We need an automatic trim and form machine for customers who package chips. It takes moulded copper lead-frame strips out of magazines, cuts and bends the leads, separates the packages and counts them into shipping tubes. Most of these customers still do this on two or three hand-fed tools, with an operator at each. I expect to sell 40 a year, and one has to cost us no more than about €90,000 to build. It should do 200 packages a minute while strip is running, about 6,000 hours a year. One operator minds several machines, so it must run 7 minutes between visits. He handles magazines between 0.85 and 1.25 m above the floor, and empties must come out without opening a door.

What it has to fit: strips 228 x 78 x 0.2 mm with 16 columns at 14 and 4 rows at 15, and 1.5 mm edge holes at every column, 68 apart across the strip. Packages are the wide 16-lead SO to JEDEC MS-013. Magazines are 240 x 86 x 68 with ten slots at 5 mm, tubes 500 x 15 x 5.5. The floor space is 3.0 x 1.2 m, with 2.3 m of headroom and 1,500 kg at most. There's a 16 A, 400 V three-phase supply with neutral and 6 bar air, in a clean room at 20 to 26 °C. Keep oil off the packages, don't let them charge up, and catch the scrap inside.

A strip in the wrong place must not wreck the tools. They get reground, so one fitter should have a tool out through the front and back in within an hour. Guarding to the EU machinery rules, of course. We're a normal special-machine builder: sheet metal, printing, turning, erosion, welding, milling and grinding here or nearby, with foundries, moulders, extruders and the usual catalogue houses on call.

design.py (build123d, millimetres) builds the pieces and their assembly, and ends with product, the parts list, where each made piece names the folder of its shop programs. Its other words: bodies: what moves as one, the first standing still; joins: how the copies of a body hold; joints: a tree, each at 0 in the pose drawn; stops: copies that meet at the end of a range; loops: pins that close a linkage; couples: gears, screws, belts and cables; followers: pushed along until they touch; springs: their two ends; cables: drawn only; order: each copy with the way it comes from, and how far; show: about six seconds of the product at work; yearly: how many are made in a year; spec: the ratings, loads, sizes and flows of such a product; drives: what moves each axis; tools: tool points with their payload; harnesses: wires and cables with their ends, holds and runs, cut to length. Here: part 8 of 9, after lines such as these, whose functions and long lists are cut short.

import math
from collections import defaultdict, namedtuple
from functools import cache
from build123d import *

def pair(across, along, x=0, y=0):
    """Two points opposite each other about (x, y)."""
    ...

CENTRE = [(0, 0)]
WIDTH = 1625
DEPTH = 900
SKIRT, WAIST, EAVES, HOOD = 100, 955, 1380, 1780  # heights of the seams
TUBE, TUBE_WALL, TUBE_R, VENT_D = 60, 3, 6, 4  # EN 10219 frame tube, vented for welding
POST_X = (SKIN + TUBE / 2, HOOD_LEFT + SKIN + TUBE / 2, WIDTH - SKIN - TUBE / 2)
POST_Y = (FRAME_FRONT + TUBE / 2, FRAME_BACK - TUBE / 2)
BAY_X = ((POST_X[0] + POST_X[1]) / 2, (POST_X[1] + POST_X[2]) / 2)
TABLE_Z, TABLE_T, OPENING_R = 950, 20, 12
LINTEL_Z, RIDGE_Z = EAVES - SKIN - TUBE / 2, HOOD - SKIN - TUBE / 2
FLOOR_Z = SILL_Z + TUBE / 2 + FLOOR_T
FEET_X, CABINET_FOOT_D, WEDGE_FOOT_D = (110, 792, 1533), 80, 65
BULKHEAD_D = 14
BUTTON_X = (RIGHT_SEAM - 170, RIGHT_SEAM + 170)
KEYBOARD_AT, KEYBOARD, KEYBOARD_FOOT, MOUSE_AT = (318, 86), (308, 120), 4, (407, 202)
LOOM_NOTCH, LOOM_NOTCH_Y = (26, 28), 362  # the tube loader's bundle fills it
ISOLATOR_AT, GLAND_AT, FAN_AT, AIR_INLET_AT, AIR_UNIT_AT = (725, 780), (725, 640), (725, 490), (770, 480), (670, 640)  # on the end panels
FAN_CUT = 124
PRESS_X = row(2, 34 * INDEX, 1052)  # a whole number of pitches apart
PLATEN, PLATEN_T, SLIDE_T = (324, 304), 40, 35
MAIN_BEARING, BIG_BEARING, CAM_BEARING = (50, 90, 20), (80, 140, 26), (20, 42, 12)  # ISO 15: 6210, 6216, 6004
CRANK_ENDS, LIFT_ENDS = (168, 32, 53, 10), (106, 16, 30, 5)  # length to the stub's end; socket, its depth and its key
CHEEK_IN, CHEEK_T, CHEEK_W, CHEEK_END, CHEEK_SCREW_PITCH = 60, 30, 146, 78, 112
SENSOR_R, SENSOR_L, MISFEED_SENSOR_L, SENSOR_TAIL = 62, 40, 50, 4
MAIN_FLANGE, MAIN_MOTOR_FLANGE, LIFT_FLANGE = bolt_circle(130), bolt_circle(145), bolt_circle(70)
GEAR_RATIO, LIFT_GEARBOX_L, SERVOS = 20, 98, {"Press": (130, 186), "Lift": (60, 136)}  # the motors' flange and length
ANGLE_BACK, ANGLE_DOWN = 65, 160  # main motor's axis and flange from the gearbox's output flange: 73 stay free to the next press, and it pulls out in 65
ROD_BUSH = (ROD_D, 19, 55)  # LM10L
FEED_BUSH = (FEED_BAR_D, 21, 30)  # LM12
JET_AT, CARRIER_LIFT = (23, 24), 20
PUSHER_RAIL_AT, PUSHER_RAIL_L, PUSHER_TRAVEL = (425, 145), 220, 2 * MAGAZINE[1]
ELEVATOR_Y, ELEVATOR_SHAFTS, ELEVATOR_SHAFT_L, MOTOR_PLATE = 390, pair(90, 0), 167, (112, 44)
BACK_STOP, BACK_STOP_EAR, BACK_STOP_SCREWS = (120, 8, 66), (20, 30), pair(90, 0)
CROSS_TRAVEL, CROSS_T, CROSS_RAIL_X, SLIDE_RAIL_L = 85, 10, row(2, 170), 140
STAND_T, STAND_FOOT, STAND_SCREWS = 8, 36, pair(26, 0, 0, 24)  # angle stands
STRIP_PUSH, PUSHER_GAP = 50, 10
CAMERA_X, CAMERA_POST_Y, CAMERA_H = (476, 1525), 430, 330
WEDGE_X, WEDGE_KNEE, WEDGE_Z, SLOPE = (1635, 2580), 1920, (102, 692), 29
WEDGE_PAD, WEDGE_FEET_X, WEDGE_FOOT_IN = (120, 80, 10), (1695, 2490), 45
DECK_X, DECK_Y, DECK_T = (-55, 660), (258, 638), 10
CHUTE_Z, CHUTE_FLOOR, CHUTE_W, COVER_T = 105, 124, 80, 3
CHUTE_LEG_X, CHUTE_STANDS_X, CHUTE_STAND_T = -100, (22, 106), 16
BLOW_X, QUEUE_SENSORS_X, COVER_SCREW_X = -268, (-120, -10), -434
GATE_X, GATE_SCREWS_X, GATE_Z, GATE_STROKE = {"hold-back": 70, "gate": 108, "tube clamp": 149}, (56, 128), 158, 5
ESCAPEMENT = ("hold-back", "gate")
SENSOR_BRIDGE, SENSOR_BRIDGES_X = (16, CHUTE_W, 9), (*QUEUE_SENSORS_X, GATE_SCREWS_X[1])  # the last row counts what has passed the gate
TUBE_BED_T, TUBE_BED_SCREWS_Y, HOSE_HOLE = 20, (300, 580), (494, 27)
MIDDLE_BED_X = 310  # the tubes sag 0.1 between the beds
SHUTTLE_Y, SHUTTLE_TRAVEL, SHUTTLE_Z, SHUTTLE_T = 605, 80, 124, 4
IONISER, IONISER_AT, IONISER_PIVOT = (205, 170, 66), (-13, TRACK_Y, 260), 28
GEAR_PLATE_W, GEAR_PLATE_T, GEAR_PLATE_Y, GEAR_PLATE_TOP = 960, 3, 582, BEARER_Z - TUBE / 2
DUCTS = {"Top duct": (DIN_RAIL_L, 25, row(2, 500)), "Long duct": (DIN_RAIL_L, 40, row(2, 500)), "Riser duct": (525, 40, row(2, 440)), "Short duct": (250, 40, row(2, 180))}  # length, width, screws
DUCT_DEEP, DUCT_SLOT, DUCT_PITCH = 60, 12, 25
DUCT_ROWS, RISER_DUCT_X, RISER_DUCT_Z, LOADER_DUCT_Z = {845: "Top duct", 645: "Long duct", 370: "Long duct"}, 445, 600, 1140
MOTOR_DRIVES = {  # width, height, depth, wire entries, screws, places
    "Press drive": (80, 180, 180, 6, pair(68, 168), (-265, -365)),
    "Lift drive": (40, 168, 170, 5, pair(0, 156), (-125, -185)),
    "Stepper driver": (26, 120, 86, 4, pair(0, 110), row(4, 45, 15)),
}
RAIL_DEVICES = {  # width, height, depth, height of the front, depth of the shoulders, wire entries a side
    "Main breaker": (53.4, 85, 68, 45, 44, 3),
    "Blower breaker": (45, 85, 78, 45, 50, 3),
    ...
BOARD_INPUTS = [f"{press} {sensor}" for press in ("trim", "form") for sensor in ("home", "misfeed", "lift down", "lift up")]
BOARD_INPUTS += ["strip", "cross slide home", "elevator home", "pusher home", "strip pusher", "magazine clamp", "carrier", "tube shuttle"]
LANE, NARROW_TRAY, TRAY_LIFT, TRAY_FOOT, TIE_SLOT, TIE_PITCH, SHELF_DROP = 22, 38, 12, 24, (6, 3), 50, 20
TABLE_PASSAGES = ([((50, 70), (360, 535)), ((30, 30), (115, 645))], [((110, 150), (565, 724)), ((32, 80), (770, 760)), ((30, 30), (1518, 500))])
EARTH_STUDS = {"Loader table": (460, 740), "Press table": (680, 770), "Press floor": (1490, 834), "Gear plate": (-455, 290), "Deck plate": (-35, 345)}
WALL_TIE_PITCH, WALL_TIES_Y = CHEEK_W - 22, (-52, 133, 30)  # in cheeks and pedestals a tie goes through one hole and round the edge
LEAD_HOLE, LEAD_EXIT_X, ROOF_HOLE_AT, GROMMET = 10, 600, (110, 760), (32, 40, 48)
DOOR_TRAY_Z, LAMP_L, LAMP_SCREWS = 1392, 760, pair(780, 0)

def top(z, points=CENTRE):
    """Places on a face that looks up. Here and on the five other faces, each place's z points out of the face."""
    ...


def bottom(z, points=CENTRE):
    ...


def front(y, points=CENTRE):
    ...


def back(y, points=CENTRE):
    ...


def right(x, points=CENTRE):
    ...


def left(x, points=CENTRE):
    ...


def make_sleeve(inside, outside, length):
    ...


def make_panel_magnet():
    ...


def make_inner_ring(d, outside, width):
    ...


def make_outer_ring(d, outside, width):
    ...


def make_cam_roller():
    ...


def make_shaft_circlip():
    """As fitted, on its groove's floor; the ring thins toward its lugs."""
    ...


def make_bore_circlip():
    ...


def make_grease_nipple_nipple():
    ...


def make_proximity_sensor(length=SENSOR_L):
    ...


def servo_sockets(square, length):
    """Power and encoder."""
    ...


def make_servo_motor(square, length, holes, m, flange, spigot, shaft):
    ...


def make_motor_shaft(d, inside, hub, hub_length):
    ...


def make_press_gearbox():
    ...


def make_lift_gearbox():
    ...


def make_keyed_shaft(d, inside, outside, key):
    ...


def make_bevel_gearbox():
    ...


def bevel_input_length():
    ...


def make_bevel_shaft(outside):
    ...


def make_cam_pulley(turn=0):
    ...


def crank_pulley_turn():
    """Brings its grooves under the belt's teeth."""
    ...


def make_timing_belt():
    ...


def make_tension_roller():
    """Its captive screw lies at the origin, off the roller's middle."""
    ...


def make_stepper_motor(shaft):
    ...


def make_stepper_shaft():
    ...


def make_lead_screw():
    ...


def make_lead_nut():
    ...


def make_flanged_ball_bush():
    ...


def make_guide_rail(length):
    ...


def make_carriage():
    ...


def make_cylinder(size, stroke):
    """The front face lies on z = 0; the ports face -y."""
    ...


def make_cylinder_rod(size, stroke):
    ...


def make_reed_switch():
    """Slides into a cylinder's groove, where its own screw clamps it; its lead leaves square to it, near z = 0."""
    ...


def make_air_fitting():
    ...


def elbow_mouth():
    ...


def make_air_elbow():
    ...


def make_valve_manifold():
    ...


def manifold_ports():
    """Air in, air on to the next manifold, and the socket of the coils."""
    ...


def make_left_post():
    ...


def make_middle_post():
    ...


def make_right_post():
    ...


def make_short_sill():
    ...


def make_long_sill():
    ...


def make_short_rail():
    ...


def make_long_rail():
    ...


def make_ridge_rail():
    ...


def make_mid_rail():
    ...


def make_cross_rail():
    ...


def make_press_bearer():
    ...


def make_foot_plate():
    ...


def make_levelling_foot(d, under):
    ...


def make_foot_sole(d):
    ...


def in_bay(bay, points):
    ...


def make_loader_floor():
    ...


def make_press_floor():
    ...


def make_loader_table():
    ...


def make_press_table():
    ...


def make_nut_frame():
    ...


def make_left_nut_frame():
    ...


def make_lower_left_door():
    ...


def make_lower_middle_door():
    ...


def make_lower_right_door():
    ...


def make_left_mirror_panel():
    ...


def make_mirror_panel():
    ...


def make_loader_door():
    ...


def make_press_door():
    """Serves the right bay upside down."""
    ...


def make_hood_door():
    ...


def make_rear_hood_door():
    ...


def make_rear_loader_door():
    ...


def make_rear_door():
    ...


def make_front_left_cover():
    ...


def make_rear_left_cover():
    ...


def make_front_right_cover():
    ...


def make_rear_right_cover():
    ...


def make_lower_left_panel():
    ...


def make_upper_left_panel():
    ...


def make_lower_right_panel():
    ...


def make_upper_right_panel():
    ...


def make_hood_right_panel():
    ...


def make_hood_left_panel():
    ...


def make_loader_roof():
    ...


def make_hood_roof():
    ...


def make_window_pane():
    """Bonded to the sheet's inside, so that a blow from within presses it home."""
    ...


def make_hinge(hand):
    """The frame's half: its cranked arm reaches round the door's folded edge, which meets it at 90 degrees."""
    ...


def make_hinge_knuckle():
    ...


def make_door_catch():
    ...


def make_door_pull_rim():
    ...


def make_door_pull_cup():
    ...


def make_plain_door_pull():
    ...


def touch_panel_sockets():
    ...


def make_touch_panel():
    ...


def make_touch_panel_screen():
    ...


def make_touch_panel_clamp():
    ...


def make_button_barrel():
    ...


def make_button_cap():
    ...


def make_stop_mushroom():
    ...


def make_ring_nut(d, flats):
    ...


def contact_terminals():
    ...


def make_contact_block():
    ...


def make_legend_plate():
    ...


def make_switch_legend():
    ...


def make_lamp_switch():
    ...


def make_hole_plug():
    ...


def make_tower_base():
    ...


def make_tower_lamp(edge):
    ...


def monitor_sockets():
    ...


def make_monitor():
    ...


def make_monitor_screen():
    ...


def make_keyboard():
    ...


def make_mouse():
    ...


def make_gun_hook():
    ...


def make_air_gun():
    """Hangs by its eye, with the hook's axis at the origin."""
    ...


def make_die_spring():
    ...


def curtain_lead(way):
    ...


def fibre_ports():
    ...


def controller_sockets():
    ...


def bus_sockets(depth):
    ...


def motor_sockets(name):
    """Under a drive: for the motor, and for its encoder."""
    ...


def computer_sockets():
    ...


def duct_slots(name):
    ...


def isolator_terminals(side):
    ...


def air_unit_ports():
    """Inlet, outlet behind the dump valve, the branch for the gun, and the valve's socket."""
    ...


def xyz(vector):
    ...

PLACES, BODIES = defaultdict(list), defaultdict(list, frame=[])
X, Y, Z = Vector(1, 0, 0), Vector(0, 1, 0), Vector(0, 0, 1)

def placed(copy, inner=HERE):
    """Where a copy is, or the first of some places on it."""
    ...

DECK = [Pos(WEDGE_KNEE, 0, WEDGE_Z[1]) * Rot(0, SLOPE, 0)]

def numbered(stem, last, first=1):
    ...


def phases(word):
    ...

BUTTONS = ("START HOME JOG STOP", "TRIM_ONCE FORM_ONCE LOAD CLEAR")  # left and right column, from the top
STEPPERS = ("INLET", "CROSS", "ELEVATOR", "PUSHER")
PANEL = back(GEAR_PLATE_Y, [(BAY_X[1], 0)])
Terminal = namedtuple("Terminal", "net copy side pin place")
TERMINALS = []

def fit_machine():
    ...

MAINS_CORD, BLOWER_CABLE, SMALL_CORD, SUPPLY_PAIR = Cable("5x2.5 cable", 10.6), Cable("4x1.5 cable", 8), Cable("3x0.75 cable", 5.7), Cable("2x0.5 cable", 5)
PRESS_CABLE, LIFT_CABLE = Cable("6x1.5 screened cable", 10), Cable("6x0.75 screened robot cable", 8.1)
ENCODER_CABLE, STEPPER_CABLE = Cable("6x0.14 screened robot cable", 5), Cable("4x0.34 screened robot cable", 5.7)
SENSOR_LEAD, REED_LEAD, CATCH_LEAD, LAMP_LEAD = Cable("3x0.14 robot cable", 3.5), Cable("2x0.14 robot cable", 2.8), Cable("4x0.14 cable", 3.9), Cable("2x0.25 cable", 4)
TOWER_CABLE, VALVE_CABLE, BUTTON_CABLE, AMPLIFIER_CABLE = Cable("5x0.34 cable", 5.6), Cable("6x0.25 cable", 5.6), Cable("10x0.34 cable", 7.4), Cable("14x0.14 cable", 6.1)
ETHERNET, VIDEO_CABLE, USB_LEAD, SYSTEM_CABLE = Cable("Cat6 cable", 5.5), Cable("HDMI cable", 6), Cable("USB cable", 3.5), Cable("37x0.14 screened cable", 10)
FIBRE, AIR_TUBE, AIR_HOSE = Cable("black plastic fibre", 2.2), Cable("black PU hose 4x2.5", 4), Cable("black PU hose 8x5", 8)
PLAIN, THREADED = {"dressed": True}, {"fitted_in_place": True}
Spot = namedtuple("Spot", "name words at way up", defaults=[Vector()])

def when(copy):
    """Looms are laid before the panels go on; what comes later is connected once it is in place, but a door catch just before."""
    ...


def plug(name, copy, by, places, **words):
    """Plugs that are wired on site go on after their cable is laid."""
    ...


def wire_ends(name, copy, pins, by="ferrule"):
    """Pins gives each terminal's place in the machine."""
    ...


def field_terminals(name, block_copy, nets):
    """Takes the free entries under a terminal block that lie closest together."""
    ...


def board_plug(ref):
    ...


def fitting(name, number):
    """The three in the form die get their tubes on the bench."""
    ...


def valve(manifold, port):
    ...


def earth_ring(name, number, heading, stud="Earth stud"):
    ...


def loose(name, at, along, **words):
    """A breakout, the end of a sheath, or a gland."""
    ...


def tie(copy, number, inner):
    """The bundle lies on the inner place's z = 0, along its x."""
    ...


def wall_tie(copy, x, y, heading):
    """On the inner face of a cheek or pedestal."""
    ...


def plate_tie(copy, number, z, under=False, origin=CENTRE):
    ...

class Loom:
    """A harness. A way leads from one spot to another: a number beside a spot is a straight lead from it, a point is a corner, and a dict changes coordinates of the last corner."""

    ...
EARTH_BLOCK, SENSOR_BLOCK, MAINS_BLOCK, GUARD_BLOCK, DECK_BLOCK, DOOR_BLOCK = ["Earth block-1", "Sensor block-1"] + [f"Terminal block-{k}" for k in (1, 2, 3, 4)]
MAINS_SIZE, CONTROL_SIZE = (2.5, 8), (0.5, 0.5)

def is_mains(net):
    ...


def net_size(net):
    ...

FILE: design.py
def panel_wires(mains):
    """A net goes from each unit to its terminal block if that has entries enough, and else from unit to unit. A return is as thick as its unit's feed."""
    nets = defaultdict(lambda: ([], []))
    for terminal in TERMINALS:
        on_block = "block" in terminal.copy
        if is_mains(terminal.net) == mains and (terminal.side > 0 or not on_block):
            nets[terminal.net][on_block].append(terminal)
    for net, (units, entries) in nets.items():
        chain, links = units + entries[:1], [(a, b) for a, b in zip(entries, entries[1:]) if a.copy != b.copy and net != "PE"]
        for a, b in [*(zip(units, entries) if len(entries) >= len(units) else zip(chain, chain[1:])), *links]:
            feeds = [other.net for other in TERMINALS if other.copy == a.copy and not is_mains(other.net)] if net == "GND" else [net]
            mm2, amps = max(map(net_size, feeds))
            colour = {"PE": "green-yellow", "N": "light blue", "GND": "blue-white"}.get(net.split("_")[0], "black" if mains else "blue")  # IEC 60204-1
            yield net, a, b, f"{mm2} mm2 {colour}", amps


def wire_panel(mains):
    """Each wire enters its row's duct by the nearest slot. The mains change rows in the left riser duct, the control wires in the right."""
    loom, wires = Loom("Panel mains" if mains else "Panel control"), list(panel_wires(mains))
    side, depth, riser = (-1, 22, "Riser duct-1") if mains else (1, 44, "Riser duct-2")

    def point(x, z, deep=depth):
        return (PANEL[0] * Pos(x, z, deep)).position

    groups, ends = defaultdict(lambda: defaultdict(dict)), {}
    for terminal in [terminal for _, a, b, *_ in wires for terminal in (a, b)]:
        x, z, _ = (PANEL[0].inverse() * terminal.place).position
        level = min((level for level in DUCT_ROWS if (level - z) * terminal.side > 0), key=lambda level: abs(level - z))
        slot = min(duct_slots("Long duct"), key=lambda slot: abs(slot - x))
        groups[level, slot][terminal.copy][terminal.pin] = terminal.place
    upper, centre, lower = DUCT_ROWS
    fork = loose("riser", point(side * RISER_DUCT_X, centre - 30), Z)
    for level, duct in zip(DUCT_ROWS, ("Top duct-1", "Long duct-1", "Long duct-2")):
        slots = sorted((slot for z, slot in groups if z == level), key=lambda slot: -side * slot)
        behind = [point(side * RISER_DUCT_X, level), fork]
        for slot in slots:
            within = PLAIN | ({"in": riser} if behind[-1] is fork and level != centre else {})
            if slot != slots[-1] or len(groups[level, slot]) > 1:
                behind = [loom.run(loose(f"{duct} slot {duct_slots('Long duct').index(slot) + 1}", point(slot + 22 * side, level), X), *behind, **within)]
            for copy, pins in groups[level, slot].items():
                end = wire_ends(f"{copy} {min(pins, key=int)}", copy, pins)
                ends |= {(copy, number): end for number in pins}
                if copy == "Isolator-1":
                    loom.run(end, {"z": upper}, point(-RISER_DUCT_X - 80, upper), *behind, cover="sleeve", **PLAIN)
                else:
                    wall = level - end.way.Z * (DUCTS[DUCT_ROWS[level]][1] / 2 + 2)
                    loom.run(end, point(slot, wall, min(end.at.Y - GEAR_PLATE_Y, 46)), point(slot, level), *behind, **PLAIN)
    for net, a, b, size, amps in wires:
        loom.wire(net, ends[a.copy, a.pin], a.pin, ends[b.copy, b.pin], b.pin, size, amps * (net != "PE"))


def wire_supply():
    loom, (y, z) = Loom("Mains cord"), GLAND_AT
    nets = "L1_LINE L2_LINE L3_LINE N_LINE PE"
    gland, sheath = loose("gland", (WIDTH + 15, y, z), X, by="Mains gland-1", **when("Mains gland-1")), loose("sheath", (WIDTH - 16, y, z), -X, by="strip")
    works = Spot("works", {"by": "open", "at": [WIDTH + 100, y, z - 200], "out": xyz(Z)}, Vector(WIDTH + 100, y, z - 200), Z)
    loom.cable(MAINS_CORD, loom.run(works, 165, 62, gland), loom.run(sheath, -10, -10, gland), nets, MAINS_SIZE[1])
    poles = [(str(2 * k + 1), placed("Isolator-1", [place])) for k, place in enumerate(isolator_terminals(-1))]
    line = loom.run(wire_ends("isolator", "Isolator-1", dict(poles[:-1])), 30, (WIDTH - 56, y, z + 36), {"z": z}, sheath, cover="sleeve", **PLAIN)
    earth = loom.run(wire_ends("earth", "Isolator-1", dict(poles[-1:])), 30, {"y": y + 60}, {"z": z}, {"y": y}, sheath, **PLAIN)  # slack, so that it lets go last
    for (net, core, _, colour, *amps), (number, _) in zip(loom.cables[0]["cores"], poles):
        loom.wire(net, sheath, core, earth if net == "PE" else line, number, f"{MAINS_SIZE[0]} mm2 {colour}", *amps)
    for k, (net, place) in enumerate(zip(f"{phases('IN')} N PE".split(), isolator_terminals(1))):
        TERMINALS.append(Terminal(net, "Isolator-1", 1, str(2 * k + 2), placed("Isolator-1", [place])))
    for name, stud, heading, way in (("Gear plate", 1, -90, [{"z": 225}, {"x": BAY_X[1] - EARTH_STUDS["Gear plate"][0], "y": GEAR_PLATE_Y + 8}]),
                                     ("Frame", 2, -90, [{"z": 228}, {"x": EARTH_STUDS["Press floor"][0], "y": 810}, {"z": FLOOR_Z + 8}])):
        loom = Loom(f"{name} earth")
        ring_end = earth_ring(name.lower(), stud, heading)
        loom.earth(ring_end, loom.run(field_terminals("earth", EARTH_BLOCK, "PE"), *way, ring_end, **PLAIN))
    loom = Loom("Mains panel earth")
    ring_end = earth_ring("mains panel", 1, 90, "Panel earth stud")
    loom.earth(ring_end, loom.run(field_terminals("earth", EARTH_BLOCK, "PE"), {"z": 238}, {"x": ring_end.at.X, "y": ring_end.at.Y}, ring_end, **PLAIN))


def wire_fieldbus():
    """From the computer through the controller and the four servo drives."""
    loom = Loom("Fieldbus")
    units = [("Controller-1", controller_sockets())] + [(f"{kind} drive-{k}", bus_sockets(MOTOR_DRIVES[f"{kind} drive"][2])[::-1]) for kind in ("Lift", "Press") for k in (1, 2)]
    ports = [plug("computer", "Vision computer-1", "RJ45", computer_sockets())]
    ports += [plug(f"{copy} {word}", copy, "RJ45", [place], keyed="marker sleeve") for copy, places in units for word, place in zip(("in", "out"), places)]
    level, out = list(DUCT_ROWS)[1], BAY_X[1] + 3 * DUCT_PITCH
    ducted = [[level - ports[0].at.Z, 40], [34, {"x": out}, {"z": level - 55}, {"y": ports[3].at.Y + 45}, 45]]
    for a, way, b in zip(ports[::2], ducted + 3 * [[40, 40]], ports[1::2]):
        loom.cable(ETHERNET, loom.run(a, *way, b, **(PLAIN | {"in": "Long duct-1"} if way in ducted else {})), b)
    loom = Loom("Board link")
    nets = [name.upper().replace(" ", "_") for name in BOARD_INPUTS] + ["- GND GND", numbered("TABLE_VALVE", 5), numbered("DECK_VALVE", 5), "- - - - - - +24V +24V"]
    module, socket = plug("module", "Plug-in module-1", "D-sub 37", [Pos(0, 0, RAIL_DEVICES["Plug-in module"][2]) * Rot(0, 0, 90)]), board_plug(2)
    loom.cable(SYSTEM_CABLE, loom.run(module, 66, (*TABLE_PASSAGES[1][1][1], socket.at.Z + 75), 75, socket), socket, " ".join(nets))
    coils = plug("table valves", "Valve manifold-1", "M8 6", manifold_ports()[2:])
    loom.cable(VALVE_CABLE, loom.run(board_plug(3), 45, {"x": 1010, "y": 795}, 45, coils), coils, f"{numbered('TABLE_VALVE', 5)} GND")


# ---------------------------------------------------------------- Wiring: from the gear plate into the machine
HOP_Z, ARCH_Z, RISER_X = FLOOR_Z + 50, TABLE_Z + 60, POST_X[1] + TUBE / 2 + 28  # where bundles cross the lanes of the floor tray, the table trays and the risers


def climb(loom, number):
    """A loom's lane along the floor tray and up the lower riser."""
    floor, riser = loom.lane("Floor tray-1", number), loom.lane("Lower riser-1", number - 1)
    loom.run(floor(0), riser(0))
    return floor, riser


def into_lane(loom, end, lane, level, past, **words):
    """From an end that points up or down, over the other lanes to a tie this far on."""
    goal = lane(end.at.X + past)
    across = [{"x": end.at.X + past / 5, "y": goal.at.Y}] if abs(goal.at.Y - end.at.Y) > 40 else []
    return loom.run(end, abs(level - end.at.Z), *across, *[-past / 3] * bool(words), goal, **words)


def from_block(loom, floor, name, block_copy, nets, past=-120, thin=True):
    return into_lane(loom, field_terminals(name, block_copy, nets), floor, HOP_Z, past, **(PLAIN if thin else {}))


def block_cable(loom, floor, cable, end, block_copy, nets, amps=0.05, past=-120):
    loom.cable(cable, from_block(loom, floor, end.name, block_copy, nets, past, cable.d <= 4 and "robot" not in cable[0]), end, nets, amps)


def computer_cable(loom, floor, cable, end, socket, by):
    port = plug(f"{end.name} port", "Vision computer-1", by, computer_sockets()[socket:], keyed="marker sleeve")
    goal = floor(port.at.X - 110)
    loom.cable(cable, loom.run(port, 40, {"y": goal.at.Y, "z": HOP_Z - 22}, goal), end)


def drive_plug(loom, floor, copy, socket, by, past):
    end = plug(f"{copy} {('motor', 'encoder')[socket]}", copy, by, motor_sockets(copy.rsplit("-", 1)[0])[socket:], keyed="marker sleeve")
    goal = floor(end.at.X + past)
    return loom.run(end, 60, {"y": goal.at.Y, "z": goal.at.Z + 10}, -past / 20, goal)


def servo_cables(loom, floor, kind, number, cable, by, amps, ways, past):
    """Power with the brake's pair, and the encoder."""
    motor, tag = f"{kind} motor-{number}", f"{('TRIM', 'FORM')[number - 1]}_{kind.upper()}"
    lines = ((cable, by, "pluggable 5.08 6", "U V W PE BRAKE RETURN", amps), (ENCODER_CABLE, "M12 8", "D-sub 9", "5V 0V DATA /DATA CLOCK /CLOCK", 0.1))
    for socket, ((line, motor_by, drive_by, nets, current), way) in enumerate(zip(lines, ways)):
        end = loom.run(plug(f"{motor} {('power', 'encoder')[socket]}", motor, motor_by, servo_sockets(*SERVOS[kind])[socket:]), *way)
        loom.cable(line, drive_plug(loom, floor, f"{kind} drive-{number}", socket, drive_by, past), end, " ".join(net if net == "PE" else f"{tag}_{net}" for net in nets.split()), current)


def sensor_end(name, copy):
    """A misfeed sensor is unplugged for a die change, and so keeps its setting."""
    by, place = {"Reed": ("lead", right(2, [(0, -3)])), "Misfeed": ("M8 3", top(MISFEED_SENSOR_L))}.get(copy.split()[0], ("lead", top(SENSOR_L)))
    return plug(name, copy, by, place, **({} if by == "lead" else {"keyed": "marker sleeve"}))


def board_input(loom, lane, past, name, copy, *way):
    number, reed = BOARD_INPUTS.index(name), copy.startswith("Reed")
    end = loom.run(sensor_end(name, copy), *way)
    nets = f"SENSORS_{number // 8 + 1} {name.upper().replace(' ', '_')}" + " GND" * (not reed)
    loom.cable(REED_LEAD if reed else SENSOR_LEAD, into_lane(loom, board_plug(11 + number), lane, ARCH_Z - 8 * (number < 8), past), end, nets, 0.02)


def table_tube(loom, lane, past, port, end, *way):
    start = valve(1, port)
    goal = lane(start.at.X + 40 + past)
    loom.run(start, 22 + 5 * port, {"y": 735, "z": ARCH_Z - 15}, {"y": goal.at.Y}, goal)
    loom.cable(AIR_TUBE, start, loom.run(end, *way))


def guard_nets(number):
    """Both channels pass the eleven catches and then the stop button in series."""
    return f"GUARD_A_{number - 1} GUARD_B_{number - 1} GUARD_A_{number} GUARD_B_{number}"


def wire_catch(loom, floor, number, *way, **words):
    end = loom.run(plug(f"catch {number}", f"Door catch-{number}", "spring", bottom(0), pitch=2), *way, **words)
    block_cable(loom, floor, CATCH_LEAD, end, GUARD_BLOCK, guard_nets(number))


def wire_camera(loom, floor, number, *way):
    post = tie(f"Camera post-{number}", 1, back(STAND_T, [(0, 200)])[0] * Rot(0, 0, 90))
    end = loom.run(plug(f"camera {number}", f"Camera-{number}", "RJ45", top(21)), 32, {"y": CAMERA_POST_Y + 35}, 50, post)
    loom.run(post, *way)
    computer_cable(loom, floor, ETHERNET, end, 1 + number, "RJ45")


def wire_press_motors():
    loom = Loom("Press motors")
    floor, shelf = loom.lane("Floor tray-1", 5), loom.lane("Plate tray-1")
    round_plate = [(WIDTH - 25, floor(WIDTH).at.Y, HOP_Z - 20), 30, floor(WIDTH)]
    loom.run(shelf(WIDTH), 110, *round_plate)
    ways = [[lead, (PRESS_X[0] + 275, 555, 345), shelf(PRESS_X[0] + 425)] for lead in (80, 90)], [[lead, (WIDTH - 35, 570, z), *round_plate] for lead, z in ((60, 390), (70, 360))]
    for number in (1, 2):
        servo_cables(loom, floor, "Press", number, PRESS_CABLE, "M23 6", 5.4, ways[number - 1], 100)


def wire_fans():
    loom = Loom("Blower")
    floor = loom.lane("Floor tray-1")
    blower = loom.run(plug("blower", "Scrap blower-1", "lead", right(58, [(150, 214)])), 80, (450, floor(0).at.Y, FLOOR_Z + 16), floor(0))
    block_cable(loom, floor, BLOWER_CABLE, blower, MAINS_BLOCK, f"{phases('BLOWER')} PE", 1.2)
    loom = Loom("Cabinet fan")
    floor = loom.lane("Floor tray-1", 2)
    fan = loom.run(plug("fan", "Cabinet fan-1", "lead", front(0.2 - FAN_CUT / 2, [(-31, -60)])), 225, floor(WIDTH))
    block_cable(loom, floor, SMALL_CORD, fan, MAINS_BLOCK, "L3_AUX N_AUX PE", 0.1, 110)


def wire_crowns():
    """The crowns ride on the rams: their cables hang in open loops from the tray on the rear lintel."""
    loom = Loom("Crowns")
    floor, riser = climb(loom, 6)
    upper, lintel, table = loom.lane("Upper riser-1", 2), loom.lane("Rail tray-1"), loom.lane("Press tray-1", 3)
    loom.run(riser(TABLE_Z), upper(0))
    loom.run(upper(0), -60, {"x": RISER_X + 20, "y": table(0).at.Y, "z": ARCH_Z - 25}, table(0))
    loom.run(upper(1225), 95, -45, lintel(0))
    for number, (tag, x) in enumerate(zip(("trim", "form"), PRESS_X), 1):
        ways = [[lead, {"y": lintel(0).at.Y}, lintel(x - 150)] for lead in (66, 78)]
        servo_cables(loom, floor, "Lift", number, LIFT_CABLE, "M17 6", 2.8, ways, -110)
        near, far, exit_near, exit_far = (plate_tie(f"Top plate-{number}", k, PLATEN_T) for k in range(4))
        for first, second, u in ((near, far, x - 70), (exit_near, exit_far, x + 92)):
            loom.run(first, second)
            loom.run(second, 110, (u, 660, LINTEL_Z - 5), (u, lintel(0).at.Y, LINTEL_Z + 25), lintel(u - 80))
        entry_way, exit_way = ([55, {"y": 245, "z": held.at.Z + 45}, (held.at.X, 235, held.at.Z + 12), held] for held in (near, exit_near))
        sensors = [f"Misfeed sensor-{2 * number - 1}"] + [f"Proximity sensor-{3 * number - k}" for k in (1, 0)]
        board_input(loom, table, -120, f"{tag} misfeed", sensors[0], *entry_way)
        end = loom.run(sensor_end(f"{tag} exit misfeed", f"Misfeed sensor-{2 * number}"), *exit_way)
        block_cable(loom, floor, SENSOR_LEAD, end, SENSOR_BLOCK, f"24V_IN {tag.upper()}_EXIT GND", 0.02)
        board_input(loom, table, -120, f"{tag} lift down", sensors[1], 15, {"x": x - 80}, (x - 100, 245, near.at.Z + 12), near)
        low, high = (wall_tie(f"Lift pedestal-{2 * number - 1}", 5 - CHEEK_W / 2, y, 90) for y in WALL_TIES_Y[::2])
        board_input(loom, table, -120, f"{tag} lift up", sensors[2], 19, 26, loom.run(high, loom.run(low, -45, near)))


def wire_guards():
    """The catches' leads go in behind them, and along inside the rails."""
    loom = Loom("Guards")
    floor, riser = climb(loom, 5)
    upper, shelves = loom.lane("Upper riser-1", 1), [loom.lane(f"Side tray-{k}") for k in (1, 2)]
    lane_y, junction = upper(0).at.Y, upper(1225)
    loom.run(riser(TABLE_Z), upper(0))
    loom.run(shelves[0](DEPTH), 60, (RISER_X - 20, 565, 840), (RISER_X - 18, 620, 820), (RISER_X, 655, 805), (RISER_X, lane_y, 760), riser(650))
    loom.run(shelves[1](DEPTH), (RISER_X, lane_y - 10, LINTEL_Z - 10), junction)
    for level, shelf in enumerate(shelves):
        start = shelf(0).at
        wire_catch(loom, floor, 3 * level + 1, 110, (470, 165, start.Z - 25), (start.X, 165, start.Z - 25), (start.X, 180, start.Z + 12), shelf(start.Y + TIE_PITCH))
        for number in (2, 3):
            wire_catch(loom, floor, 3 * level + number, 24, {"x": LEAD_EXIT_X}, {"y": 140}, -40, shelf(0), **{"in": f"Long rail-{level + 1}"})
    wire_catch(loom, floor, 8, 110, (480, 695, 1295), (RISER_X, 695, 1295), (RISER_X, lane_y, 1285), junction)
    for number in (9, 10):
        wire_catch(loom, floor, number, 24, {"x": LEAD_EXIT_X}, {"y": lane_y}, 40, junction, **{"in": "Long rail-4"})
    wire_catch(loom, floor, 11, 100, upper(1675))
    lamp = loom.run(plug("lamp", "Work lamp-1", "lead", left(-LAMP_L / 2, [(0, 8)])), 80, {"y": 140}, shelves[1](0))
    block_cable(loom, floor, LAMP_LEAD, lamp, DOOR_BLOCK, "LAMP GND", 0.4)


def wire_buttons(loom, floor, door, column):
    """A column's cable is stripped in the door's tray; its cores rise beside the buttons, and the supply goes on from one to the next."""
    x = BUTTON_X[column] + 32 * (2 * column - 1)
    held = door(x + 110)
    y = held.at.Y
    sheath = loom.run(loose(f"{('left', 'right')[column]} buttons", (x + 30, y, DOOR_TRAY_Z + 16), -X, by="strip", body="hood door", **when("Hood door-1")), held)
    units = [(f"Button contacts-{4 * column + k + 1}", ["24V_DOOR", name] + ["START_LAMP", "GND"] * (name == "START")) for k, name in enumerate(BUTTONS[column].split())]
    units = units[::-1] + [("Stop contacts-1", guard_nets(12).split()) if column else ("Lamp switch-1", ["24V_DOOR", "LAMP"])]
    block_cable(loom, floor, BUTTON_CABLE, sheath, DOOR_BLOCK, " ".join(dict.fromkeys(net for _, nets in units for net in nets)), 0.4)
    behind, sources = [(x, y, sheath.at.Z), sheath], {net: (sheath, core, colour) for net, _, core, colour, _ in loom.cables[-1]["cores"]}
    for copy, nets in units:
        by, places = ("spade 4.8", bottom(-20, pair(10, 0, 0, -8))) if copy == "Lamp switch-1" else ("ferrule", contact_terminals())
        end = wire_ends(copy, copy, {str(k + 1): placed(copy, places[k:]) for k in range(len(nets))}, by)
        if copy != units[-1][0]:
            behind = [loom.run(loose(f"{copy} breakout", (x, y, end.at.Z - 19), Z, **when(copy)), *behind, **PLAIN)]
        loom.run(end, 8, {"x": x, "y": y}, *behind, **PLAIN)
        for net, number in zip(nets, end.words["pins"]):
            *source, colour = sources[net]
            loom.wire(net, *source, end, number, f"0.34 mm2 {colour}", 0.4)
            sources[net] = end, number, colour


def wire_operator():
    """Up to the ridge, along its front, and down beside the hinges on to the hood door."""
    loom = Loom("Operator")
    floor, riser = climb(loom, 4)
    upper, shelf, ridge, door = loom.lane("Upper riser-1"), loom.lane("Side tray-3"), loom.lane("Rail tray-2"), loom.lane("Rail tray-3")
    loom.run(riser(TABLE_Z), upper(0))
    loom.run(upper(1625), (RISER_X + 12, upper(0).at.Y, RIDGE_Z - 10), shelf(DEPTH))
    loom.run(shelf(0), ridge(0))
    loom.run(ridge(1415), 78, {"x": WIDTH - 85}, (WIDTH - 95, 170, 1560), 80, door(1445), cover="spiral")
    wire_catch(loom, floor, 7, 80, (RISER_X, 150, RIDGE_Z - 70), (RISER_X, 200, RIDGE_Z - 70), -45, shelf(0))
    tower = loom.run(plug("tower", "Tower base-1", "lead", bottom(70)), 215, (RISER_X, 160, RIDGE_Z - 95), -70, shelf(0))
    block_cable(loom, floor, TOWER_CABLE, tower, DOOR_BLOCK, "RED YELLOW GREEN BUZZER GND")
    power, data = (plug(f"touch panel {word}", "Touch panel-1", by, touch_panel_sockets()[k:]) for k, word, by in ((0, "power", "pluggable 5.08 2"), (2, "data", "RJ45")))
    block_cable(loom, floor, SUPPLY_PAIR, loom.run(power, 38, door(power.at.X + 80)), DOOR_BLOCK, "24V_DOOR GND", 0.5)
    computer_cable(loom, floor, ETHERNET, loom.run(data, 30, door(data.at.X + 80)), 1, "RJ45")
    for column in (0, 1):
        wire_buttons(loom, floor, door, column)


def wire_loader():
    loom = Loom("Loader")
    floor, riser = climb(loom, 1)
    tray, table, origin = loom.lane("Loader tray-1"), loom.lane("Press tray-1"), in_bay(0, CENTRE)
    hub = tray(WIDTH)
    rear, fore, beside, front_left, front_right = (plate_tie("Loader table-1", k, 0, origin=origin) for k in (0, 1, 2, 6, 7))
    motor_loop, sensor_loop, below = (plate_tie("Loader table-1", k, -TABLE_T, True, origin) for k in (3, 4, 5))
    loom.run(riser(TABLE_Z), 110, (520, 635, ARCH_Z), hub)
    loom.run(table(0), hub)
    loom.run(hub, -55, (365, 565, ARCH_Z + 12), 40, rear)
    loom.run(rear, -70, 65, fore)
    passage = TABLE_PASSAGES[0][0][1]
    up_to_hub = [(*passage, TABLE_Z - 60), (passage[0], passage[1] + 10, ARCH_Z + 10), (passage[0] - 20, hub.at.Y, ARCH_Z - 10), hub]
    loom.run(motor_loop, 40, *up_to_hub)
    loom.run(sensor_loop, 40, -60, below)
    loom.run(below, 50, *up_to_hub)
    carriage = tie("Elevator motor plate-1", 1, back(MOTOR_PLATE[1] / 2, [(-30, STAND_T / 2)])[0])
    loom.run(carriage, -140, -140, motor_loop)
    pillar = tie("Shelf pillar-4", 1, right(8, [(0, 65)])[0] * Rot(0, 0, 90))
    loom.run(pillar, -55, fore)
    motors = {"Stepper motor-1": [78, rear], "Screw stepper-1": [60, (260, hub.at.Y, ARCH_Z - 20), tray(365)], "Screw stepper-2": [15, (385, 384, 780), (385, 422, 854), 70, carriage],
              "Screw stepper-3": [45, (490, 135, 1215), (520, 200, 1170), (515, 200, 1075), pillar]}
    for number, (axis, (motor, way)) in enumerate(zip(STEPPERS, motors.items()), 1):
        end = loom.run(plug(f"{axis.lower()} motor", motor, "JST XH 4", front(-21.15, [(0, -42.5)])), *way)
        loom.cable(STEPPER_CABLE, drive_plug(loom, floor, f"Stepper driver-{number}", 0, "pluggable 3.81 4", -90), end, " ".join(f"{axis}_{coil}" for coil in ("A+", "A-", "B+", "B-")), 2)
    wire_camera(loom, floor, 1, -120, (455, 450, TABLE_Z + 15), rear)
    loom.run(beside, 130, (130, hub.at.Y, TABLE_Z + 18), tray(0))
    clamp = tie("Back stop-1", 1, back(BACK_STOP[1] / 2, [((BACK_STOP[0] - BACK_STOP_EAR[0]) / 2, BACK_STOP[2] + 18)])[0] * Rot(0, 0, 90))
    loom.run(clamp, 110, (340, 500, 1230), (355, hub.at.Y, ARCH_Z + 70), -55, hub, cover="spiral")
    inputs = {
        "strip": ("All-metal sensor-1", 50, (465, 240, TABLE_Z + 10), fore),
        "cross slide home": ("Proximity sensor-7", 30, (430, 365, 895), below),
        "elevator home": ("All-metal sensor-2", 65, (335, 275, 870), -35, sensor_loop),
        "pusher home": ("Proximity sensor-8", 100, (440, 235, TABLE_Z + 8), fore),
        "strip pusher": ("Reed switch-3", 30, (70, 365, TABLE_Z + 8), beside),
        "magazine clamp": ("Reed switch-2", 14, (247, 398, 1056), (318, 398, 1060), -28, clamp),
    }
    for name, way in inputs.items():
        board_input(loom, table, -120, name, *way)
    loom.run(front_left, 40, (111, 255, TABLE_Z + 4), (111, 345, TABLE_Z + 4), -40, beside)
    loom.run(front_right, fore)
    for kind, way, held, outputs in (("sender", 1, front_left, ""), ("receiver", -1, front_right, numbered("CURTAIN", 2))):
        end = loom.run(plug(f"curtain {kind}", f"Light curtain {kind}-1", "lead", curtain_lead(way)), 30, {"y": 70}, -40, held)
        block_cable(loom, floor, CATCH_LEAD, end, SENSOR_BLOCK, f"24V_SAFETY GND {outputs}", 0.1)
    tubes = {"pusher back": (6, 80, beside), "pusher out": (7, 80, beside), "clamp shut": (4, 17, -18, clamp), "clamp open": (5, 24, -18, clamp)}
    for port, (name, (number, *way)) in enumerate(tubes.items()):
        table_tube(loom, table, -110, port, fitting(name, number), *way)


def wire_beds():
    """What lies under the beds is reached through the table and along the back of the gear plate."""
    loom = Loom("Beds")
    table, shelf, x = loom.lane("Press tray-1", 3), loom.lane("Plate tray-2"), PRESS_X[1]
    passage = TABLE_PASSAGES[1][2][1]
    loom.run(table(WIDTH), (passage[0], table(WIDTH).at.Y, ARCH_Z - 30), (*passage, ARCH_Z + 25), {"z": 860}, (passage[0], shelf(x).at.Y, shelf(x).at.Z + 12), shelf(1440))
    cheek = wall_tie("Crank cheek-3", 5 - CHEEK_W / 2, WALL_TIES_Y[1], 90)
    loom.run(cheek, -90, {"y": shelf(x).at.Y, "z": shelf(x).at.Z + 25}, shelf(x + 50))
    for number, tag in enumerate(("trim", "form")):
        goal = shelf(PRESS_X[number] + 45)
        wall = loom.run(wall_tie(f"Crank cheek-{2 * number + 1}", -WALL_TIE_PITCH / 2, -SENSOR_R, 0), 40, {"y": 500, "z": goal.at.Z + 30}, {"y": goal.at.Y}, goal)
        board_input(loom, table, 150, f"{tag} home", f"Proximity sensor-{3 * number + 1}", 25, -15, wall)
    to_cheek = [(x - 45, 360, 920), cheek]
    board_input(loom, table, 120, "carrier", "Reed switch-1", 12, {"z": 925}, *to_cheek)
    for port, (name, number, *way) in enumerate((("carrier down", 1, 32, {"z": 945}), ("carrier up", 2, 25), ("jet", 3, 75)), 4):
        table_tube(loom, table, 110, port, fitting(name, number), *way, *to_cheek)
    scrap_jet_end = plug("scrap jet", "Air elbow-1", "fitting", elbow_mouth())
    outer = tie("Crank cheek-4", 1, top(CHEEK_T, [(CHEEK_W / 2 - 5, WALL_TIES_Y[1])])[0] * Rot(0, 0, 90))
    loom.run(outer, -40, {"y": shelf(x).at.Y, "z": shelf(x).at.Z + 40}, shelf(1440))
    table_tube(loom, table, 110, 8, scrap_jet_end, 125, 35, outer)


def wire_services():
    """Compressed air with its dump valve, and the leads to the loader's roof."""
    loom = Loom("Air and monitor")
    floor, riser = climb(loom, 3)
    tray, table, (x, y) = loom.lane("Loader tray-1", 1), loom.lane("Press tray-1", 1), TABLE_PASSAGES[0][1][1]
    loom.run(riser(TABLE_Z), 110, (520, 670, ARCH_Z), tray(WIDTH))
    loom.earth(loom.run(earth_ring("loader table", 3, 0), (530, 735, ARCH_Z - 20), 90, riser(TABLE_Z)), from_block(loom, floor, "earth", EARTH_BLOCK, "PE"))
    inlet, outlet, branch, coil = (plug(name, "Air service unit-1", by, [port]) for name, by, port in zip(("inlet", "outlet", "branch", "dump valve"), 3 * ["fitting"] + ["M8 3"], air_unit_ports()))
    fork = loom.run(loose("air unit", (x, y, 850), Z), 155, -45, tray(0))
    loom.run(tray(WIDTH), table(0))
    manifold = loom.run(plug("manifold", "Valve manifold-1", "fitting", manifold_ports()), 45, {"y": 715, "z": ARCH_Z - 15}, {"y": y}, table(990))
    loom.cable(AIR_HOSE, loom.run(outlet, 45, (x, 570, 700), -60, fork), manifold)
    block_cable(loom, floor, SUPPLY_PAIR, loom.run(coil, fork), DOOR_BLOCK, "AIR_ON GND", 0.1)
    duct = (POST_X[0] + TUBE / 2 + DUCT_DEEP / 2, POST_Y[1])
    roof_top = loom.run(loose("roof", (*ROOF_HOLE_AT, EAVES + 10), Z, **when("Grommet-1")), -75, (*duct, 1270), (*duct, TABLE_Z + 70), (*duct, TABLE_Z + 12), (duct[0], y + 15, TABLE_Z + 20), tray(0), cover="spiral")
    arch = [(170, 660, EAVES + 45), 40, roof_top]
    power, video = (plug(f"monitor {word}", "Monitor-1", by, [place]) for word, by, place in zip(("power", "video"), ("C13", "HDMI"), monitor_sockets()))
    block_cable(loom, floor, SMALL_CORD, loom.run(power, 70, *arch), MAINS_BLOCK, "L3_AUX N_AUX PE", 0.1)
    computer_cable(loom, floor, VIDEO_CABLE, loom.run(video, 70, *arch), 4, "HDMI")
    keyboard = loom.run(plug("keyboard", "Keyboard-1", "lead", back(KEYBOARD[1] / 2, [(-140, 5)])), 40, (160, 300, EAVES + 3), (160, 560, EAVES + 3), *arch)
    mouse = loom.run(plug("mouse", "Mouse-1", "lead", back(50, [(0, 6)])), 30, (420, 430, EAVES + 3), (260, 570, EAVES + 3), *arch)
    for socket, end in enumerate((keyboard, mouse), 5):
        computer_cable(loom, floor, USB_LEAD, end, socket, "USB-A")
    loom = Loom("Air inlet and gun")
    works, gun = (plug(name, f"Bulkhead elbow-{k}", "fitting", bottom(-16)) for k, name in enumerate(("works", "gun"), 1))
    loom.cable(AIR_HOSE, loom.run(works, 45, (45, 785, 600), 45, inlet), inlet)
    loom.cable(AIR_HOSE, loom.run(branch, 45, (85, 500, 590), (85, 290, 400), 110, gun), gun)


def on_deck(x, y, z):
    return (DECK[0] * Pos(x, y, z)).position

def wire_tube_loader():
    """One wrapped bundle leaves the cabinet beside the chute and hangs under it."""
    loom = Loom("Tube loader")
    floor, riser = climb(loom, 2)
    table, edge, deck = loom.lane("Press tray-1", 2), plate_tie("Press table-1", 0, 0, origin=in_bay(1, CENTRE)), plate_tie("Deck plate-1", 0, DECK_T)
    loom.run(riser(TABLE_Z), 105, -40, table(0))
    loom.run(table(WIDTH), 80, edge)
    loom.earth(loom.run(earth_ring("press table", 4, 180), (610, 740, ARCH_Z - 20), 90, riser(TABLE_Z)), from_block(loom, floor, "table earth", EARTH_BLOCK, "PE"))
    block_cable(loom, floor, SUPPLY_PAIR, into_lane(loom, board_plug(1), table, ARCH_Z + 10, -120), DOOR_BLOCK, "24V_IN GND", 1)
    wire_camera(loom, floor, 2, -150, (edge.at.X, 490, TABLE_Z + 20), edge)
    fork = loose("chute", on_deck(-240, 365, 30), DECK[0].x_axis.direction, **when("Chute-1"))
    loom.run(edge, -45, (WIDTH - 45, 470, WAIST + 12), (WIDTH - 45, LOOM_NOTCH_Y, WAIST + 16), (WIDTH + 40, LOOM_NOTCH_Y, WAIST + 16), -60, fork, cover="spiral")
    loom.run(fork, deck)
    amplifier = loom.run(plug("amplifier", "Fibre amplifier-1", "lead", top(32)), 35, 35, fork)
    block_cable(loom, floor, AMPLIFIER_CABLE, amplifier, DECK_BLOCK, f"GND 24V_DECK {numbered('FIBRE', 12)}")
    air = loom.run(plug("table air", "Valve manifold-1", "fitting", manifold_ports()[1:]), 20, {"y": 715, "z": ARCH_Z - 15}, {"x": 1200, "y": table(0).at.Y}, table(1290))
    loom.cable(AIR_HOSE, air, loom.run(plug("deck air", "Valve manifold-2", "fitting", manifold_ports()), fork))
    coils = loom.run(plug("deck valves", "Valve manifold-2", "M8 6", manifold_ports()[2:]), fork)
    loom.cable(VALVE_CABLE, into_lane(loom, board_plug(4), table, ARCH_Z + 10, 120), coils, f"{numbered('DECK_VALVE', 5)} GND")
    loom.earth(loom.run(earth_ring("deck", 5, 180), fork), from_block(loom, floor, "deck earth", EARTH_BLOCK, "PE"))
    ioniser = loom.run(plug("ioniser", "Ioniser-1", "lead", back(IONISER[1] / 2, [(80, 0)])), 35, on_deck(30, 390, 25), deck)
    block_cable(loom, floor, SMALL_CORD, ioniser, MAINS_BLOCK, "L3_AUX N_AUX PE", 0.1)
    through_beds = [on_deck(x, HOSE_HOLE[0] - 7, HOSE_HOLE[1]) for x in (MIDDLE_BED_X + 60, 110)]
    board_input(loom, table, 120, "tube shuttle", "Reed switch-4", 40, on_deck(360, 430, 30), *through_beds, on_deck(40, 390, 18), deck)
    upright = loom.run(tie("Chute stand-1", 1, back(CHUTE_W / 2, [(0, 60)])[0] * Rot(0, 0, 90)), -35, 30, deck)
    for k, axis in enumerate(ESCAPEMENT):
        over_chute = [on_deck(CHUTE_STANDS_X[0], y, 186) for y in (262 - 8 * k, 350)]
        end = loom.run(sensor_end(axis, f"Reed switch-{5 + k}"), 23 + 8 * k, *over_chute, 40, upright)
        block_cable(loom, floor, REED_LEAD, end, SENSOR_BLOCK, f"24V_DECK {axis.upper().replace('-', '_')}", 0.02, 110)

    loom = Loom("Deck tubes")
    tubes = {"vibrator": (10, 22, on_deck(30, 385, 34), on_deck(-190, 385, 50), 40), "blow": (11, 28, on_deck(34, 385, 48), on_deck(-160, 400, 80), on_deck(-255, 365, 200), 40)}
    tubes |= {f"{axis} {word}": (12 + 2 * k + n,) for k, axis in enumerate(GATE_X) for n, word in enumerate(("lift", "close"))}
    stand = tie("Chute stand-2", 1, back(CHUTE_W / 2, [(0, 60)])[0] * Rot(0, 0, 90))
    for number, word, z in ((9, "return", 22), (8, "feed", 30)):
        tubes[f"shuttle {word}"] = (number, 40, *[on_deck(x, HOSE_HOLE[0], z) for x in (110, 220, MIDDLE_BED_X + 45)], 61 - z)
    for port, (name, (number, *way)) in enumerate(tubes.items()):
        end = fitting(name, number)
        loom.cable(AIR_TUBE, loom.run(valve(2, port), *([*way, end] if way else [50, -40, loom.run(stand, 45, 24, end)])), end)
    loom = Loom("Fibres")
    for k, port in enumerate(fibre_ports()):
        head, channel, outer = plug(f"head {k + 1}", f"Fibre head-{k + 1}", "lead", top(26)), plug(f"channel {k + 1}", "Fibre amplifier-1", "fitting", [port]), 3 * (3 - k % 4)
        x = SENSOR_BRIDGES_X[k // 4]
        way = [34 + outer, on_deck(x - 25, 395 + outer, 190 + outer)] if x in QUEUE_SENSORS_X else [75 + outer, on_deck(x - 20, 420 + outer, 215 + outer), on_deck(-60, 420 + outer, 150)]
        loom.cable(FIBRE, loom.run(head, *way, 45 + outer, channel), channel)


def wire_machine():
    wire_supply()
    for mains in (True, False):
        wire_panel(mains)
    for section in (wire_fieldbus, wire_press_motors, wire_fans, wire_crowns, wire_guards, wire_operator, wire_loader, wire_beds, wire_services, wire_tube_loader):
        section()


def copies(name, piece):
    return [place * piece for place in PLACES[name]]


fit_machine()
wire_machine()

if __name__ == "__main__":
    assembly = Compound(children=[
        *copies("Panel magnet", make_panel_magnet()),  # Panel magnet
        *copies("Rod ball bush", make_sleeve(*ROD_BUSH)),  # Rod ball bush
        *copies("Feed ball bush", make_sleeve(*FEED_BUSH)),  # Feed ball bush
        *copies("Die spring", make_die_spring()),  # Die spring
        *copies("Main bearing inner", make_inner_ring(*MAIN_BEARING)),  # Main bearing inner
        *copies("Big end bearing inner", make_inner_ring(*BIG_BEARING)),  # Big end bearing inner
        *copies("Cam bearing inner", make_inner_ring(*CAM_BEARING)),  # Cam bearing inner
        *copies("Main bearing outer", make_outer_ring(*MAIN_BEARING)),  # Main bearing outer
        *copies("Big end bearing outer", make_outer_ring(*BIG_BEARING)),  # Big end bearing outer
        *copies("Cam bearing outer", make_outer_ring(*CAM_BEARING)),  # Cam bearing outer
        *copies("Cam roller", make_cam_roller()),  # Cam roller
        *copies("Proximity sensor", make_proximity_sensor()),  # Proximity sensor
        *copies("Misfeed sensor", make_proximity_sensor(MISFEED_SENSOR_L)),  # Misfeed sensor
        *copies("All-metal sensor", make_proximity_sensor()),  # All-metal sensor
        *copies("Shaft circlip", make_shaft_circlip()),  # Shaft circlip
        *copies("Bore circlip", make_bore_circlip()),  # Bore circlip
        *copies("Grease nipple", make_grease_nipple_nipple()),  # Grease nipple
        *copies("Press motor", make_servo_motor(*SERVOS["Press"], MAIN_MOTOR_FLANGE, 8, 12, (110, 6), 22)),  # Press motor
        *copies("Lift motor", make_servo_motor(*SERVOS["Lift"], LIFT_FLANGE, 5, 7.5, (50, 3), 14)),  # Lift motor
        *copies("Press motor shaft", make_motor_shaft(22, 133.3, 42, ANGLE_DOWN + 8)),  # Press motor shaft
        *copies("Lift motor shaft", make_motor_shaft(14, 98.8, 25, 33)),  # Lift motor shaft
        *copies("Press gearbox", make_press_gearbox()),  # Press gearbox
        *copies("Lift gearbox", make_lift_gearbox()),  # Lift gearbox
        *copies("Press gearbox shaft", make_keyed_shaft(CRANK_ENDS[1], ANGLE_BACK - 21.2, 65, CRANK_ENDS[3])),  # Press gearbox shaft
        *copies("Lift gearbox shaft", make_keyed_shaft(LIFT_ENDS[1], 56.8, 37, LIFT_ENDS[3])),  # Lift gearbox shaft
        *copies("Bevel gearbox", make_bevel_gearbox()),  # Bevel gearbox
        *copies("Bevel gearbox input", make_bevel_shaft(bevel_input_length())),  # Bevel gearbox input
        *copies("Bevel gearbox output", make_bevel_shaft(78)),  # Bevel gearbox output
        *copies("Cam pulley", make_cam_pulley()),  # Cam pulley
        *copies("Crank pulley", make_cam_pulley(crank_pulley_turn())),  # Crank pulley
        *copies("Timing belt", make_timing_belt()),  # Timing belt
        *copies("Tension roller", make_tension_roller()),  # Tension roller
        *copies("Stepper motor", make_stepper_motor(5)),  # Stepper motor
        *copies("Screw stepper", make_stepper_motor(8)),  # Screw stepper
        *copies("Stepper shaft", make_stepper_shaft()),  # Stepper shaft
        *copies("Lead screw", make_lead_screw()),  # Lead screw
        *copies("Lead nut", make_lead_nut()),  # Lead nut
        *copies("Flanged ball bush", make_flanged_ball_bush()),  # Flanged ball bush
        *copies("Pusher rail", make_guide_rail(PUSHER_RAIL_L)),  # Pusher rail
        *copies("Slide rail", make_guide_rail(SLIDE_RAIL_L)),  # Slide rail
        *copies("Pusher carriage", make_carriage()),  # Pusher carriage
        *copies("Slide carriage", make_carriage()),  # Slide carriage
        *copies("Strip pusher cylinder", make_cylinder(12, STRIP_PUSH)),  # Strip pusher cylinder
        *copies("Clamp cylinder", make_cylinder(16, 10)),  # Clamp cylinder
        *copies("Carrier cylinder", make_cylinder(16, CARRIER_LIFT)),  # Carrier cylinder
        *copies("Gate cylinder", make_cylinder(12, GATE_STROKE)),  # Gate cylinder
        *copies("Shuttle cylinder", make_cylinder(20, SHUTTLE_TRAVEL)),  # Shuttle cylinder
        *copies("Strip pusher cylinder rod", make_cylinder_rod(12, STRIP_PUSH)),  # Strip pusher cylinder rod
        *copies("Clamp cylinder rod", make_cylinder_rod(16, 10)),  # Clamp cylinder rod
        *copies("Carrier cylinder rod", make_cylinder_rod(16, CARRIER_LIFT)),  # Carrier cylinder rod
        *copies("Gate cylinder rod", make_cylinder_rod(12, GATE_STROKE)),  # Gate cylinder rod
        *copies("Shuttle cylinder rod", make_cylinder_rod(20, SHUTTLE_TRAVEL)),  # Shuttle cylinder rod
        *copies("Reed switch", make_reed_switch()),  # Reed switch
        *copies("Air fitting", make_air_fitting()),  # Air fitting
        *copies("Air elbow", make_air_elbow()),  # Air elbow
        *copies("Valve manifold", make_valve_manifold()),  # Valve manifold
        *copies("Left post", make_left_post()),  # Left post
        *copies("Middle post", make_middle_post()),  # Middle post
        *copies("Right post", make_right_post()),  # Right post
        *copies("Short sill", make_short_sill()),  # Short sill
        *copies("Long sill", make_long_sill()),  # Long sill
        *copies("Short rail", make_short_rail()),  # Short rail
        *copies("Long rail", make_long_rail()),  # Long rail
        *copies("Ridge rail", make_ridge_rail()),  # Ridge rail
        *copies("Mid rail", make_mid_rail()),  # Mid rail
        *copies("Cross rail", make_cross_rail()),  # Cross rail
        *copies("Press bearer", make_press_bearer()),  # Press bearer
        *copies("Foot plate", make_foot_plate()),  # Foot plate
        *copies("Cabinet foot", make_levelling_foot(CABINET_FOOT_D, SKIRT)),  # Cabinet foot
        *copies("Wedge foot", make_levelling_foot(WEDGE_FOOT_D, WEDGE_Z[0] - WEDGE_PAD[2])),  # Wedge foot
        *copies("Wedge corner foot", make_levelling_foot(WEDGE_FOOT_D, WEDGE_Z[0])),  # Wedge corner foot
        *copies("Cabinet foot sole", make_foot_sole(CABINET_FOOT_D)),  # Cabinet foot sole
        *copies("Wedge foot sole", make_foot_sole(WEDGE_FOOT_D)),  # Wedge foot sole
        *copies("Loader floor", make_loader_floor()),  # Loader floor
        *copies("Press floor", make_press_floor()),  # Press floor
        *copies("Loader table", make_loader_table()),  # Loader table
        *copies("Press table", make_press_table()),  # Press table
        *copies("Lower left door", make_lower_left_door()),  # Lower left door
        *copies("Lower middle door", make_lower_middle_door()),  # Lower middle door
        *copies("Lower right door", make_lower_right_door()),  # Lower right door
        *copies("Left mirror panel", make_left_mirror_panel()),  # Left mirror panel
        *copies("Mirror panel", make_mirror_panel()),  # Mirror panel
        *copies("Left nut frame", make_left_nut_frame()),  # Left nut frame
        *copies("Nut frame", make_nut_frame()),  # Nut frame
        *copies("Loader door", make_loader_door()),  # Loader door
        *copies("Press door", make_press_door()),  # Press door
        *copies("Hood door", make_hood_door()),  # Hood door
        *copies("Rear hood door", make_rear_hood_door()),  # Rear hood door
        *copies("Rear loader door", make_rear_loader_door()),  # Rear loader door
        *copies("Rear door", make_rear_door()),  # Rear door
        *copies("Front left cover", make_front_left_cover()),  # Front left cover
        *copies("Rear left cover", make_rear_left_cover()),  # Rear left cover
        *copies("Front right cover", make_front_right_cover()),  # Front right cover
        *copies("Rear right cover", make_rear_right_cover()),  # Rear right cover
        *copies("Lower left panel", make_lower_left_panel()),  # Lower left panel
        *copies("Upper left panel", make_upper_left_panel()),  # Upper left panel
        *copies("Lower right panel", make_lower_right_panel()),  # Lower right panel
        *copies("Upper right panel", make_upper_right_panel()),  # Upper right panel
        *copies("Hood right panel", make_hood_right_panel()),  # Hood right panel
        *copies("Hood left panel", make_hood_left_panel()),  # Hood left panel
        *copies("Loader roof", make_loader_roof()),  # Loader roof
        *copies("Hood roof", make_hood_roof()),  # Hood roof
        *copies("Window pane", make_window_pane()),  # Window pane
        *copies("Left hinge", make_hinge(1)),  # Left hinge
        *copies("Right hinge", make_hinge(-1)),  # Right hinge
        *copies("Left hinge knuckle", make_hinge_knuckle()),  # Left hinge knuckle
        *copies("Right hinge knuckle", make_hinge_knuckle()),  # Right hinge knuckle
        *copies("Door catch", make_door_catch()),  # Door catch
        *copies("Door pull rim", make_door_pull_rim()),  # Door pull rim
        *copies("Door pull cup", make_door_pull_cup()),  # Door pull cup
        *copies("Plain door pull", make_plain_door_pull()),  # Plain door pull
        *copies("Touch panel", make_touch_panel()),  # Touch panel
        *copies("Touch panel screen", make_touch_panel_screen()),  # Touch panel screen
        *copies("Touch panel clamp", make_touch_panel_clamp()),  # Touch panel clamp
        *copies("Button barrel", make_button_barrel()),  # Button barrel
        *copies("Stop barrel", make_button_barrel()),  # Stop barrel
        *copies("Green button", make_button_cap()),  # Green button
        *copies("Lit button", make_button_cap()),  # Lit button
        *copies("Red button", make_button_cap()),  # Red button
        *copies("Yellow button", make_button_cap()),  # Yellow button
        *copies("Stop mushroom", make_stop_mushroom()),  # Stop mushroom
        *copies("Bulkhead nut", make_ring_nut(BULKHEAD_D, 19)),  # Bulkhead nut
        *copies("Gland nut", make_ring_nut(25, 32)),  # Gland nut
        *copies("Button contacts", make_contact_block()),  # Button contacts
        *copies("Stop contacts", make_contact_block()),  # Stop contacts
        *copies("Legend plate", make_legend_plate()),  # Legend plate
        *copies("Switch legend", make_switch_legend()),  # Switch legend
        *copies("Lamp switch", make_lamp_switch()),  # Lamp switch
        *copies("Hole plug", make_hole_plug()),  # Hole plug
        *copies("Tower base", make_tower_base()),  # Tower base
        *copies("Green tower lamp", make_tower_lamp(1)),  # Green tower lamp
        *copies("Yellow tower lamp", make_tower_lamp(1)),  # Yellow tower lamp
        *copies("Red tower lamp", make_tower_lamp(6)),  # Red tower lamp
        *copies("Monitor", make_monitor()),  # Monitor
        *copies("Monitor screen", make_monitor_screen()),  # Monitor screen
        *copies("Keyboard", make_keyboard()),  # Keyboard
        *copies("Mouse", make_mouse()),  # Mouse
        *copies("Gun hook", make_gun_hook()),  # Gun hook
        *copies("Air gun", make_air_gun()),  # Air gun
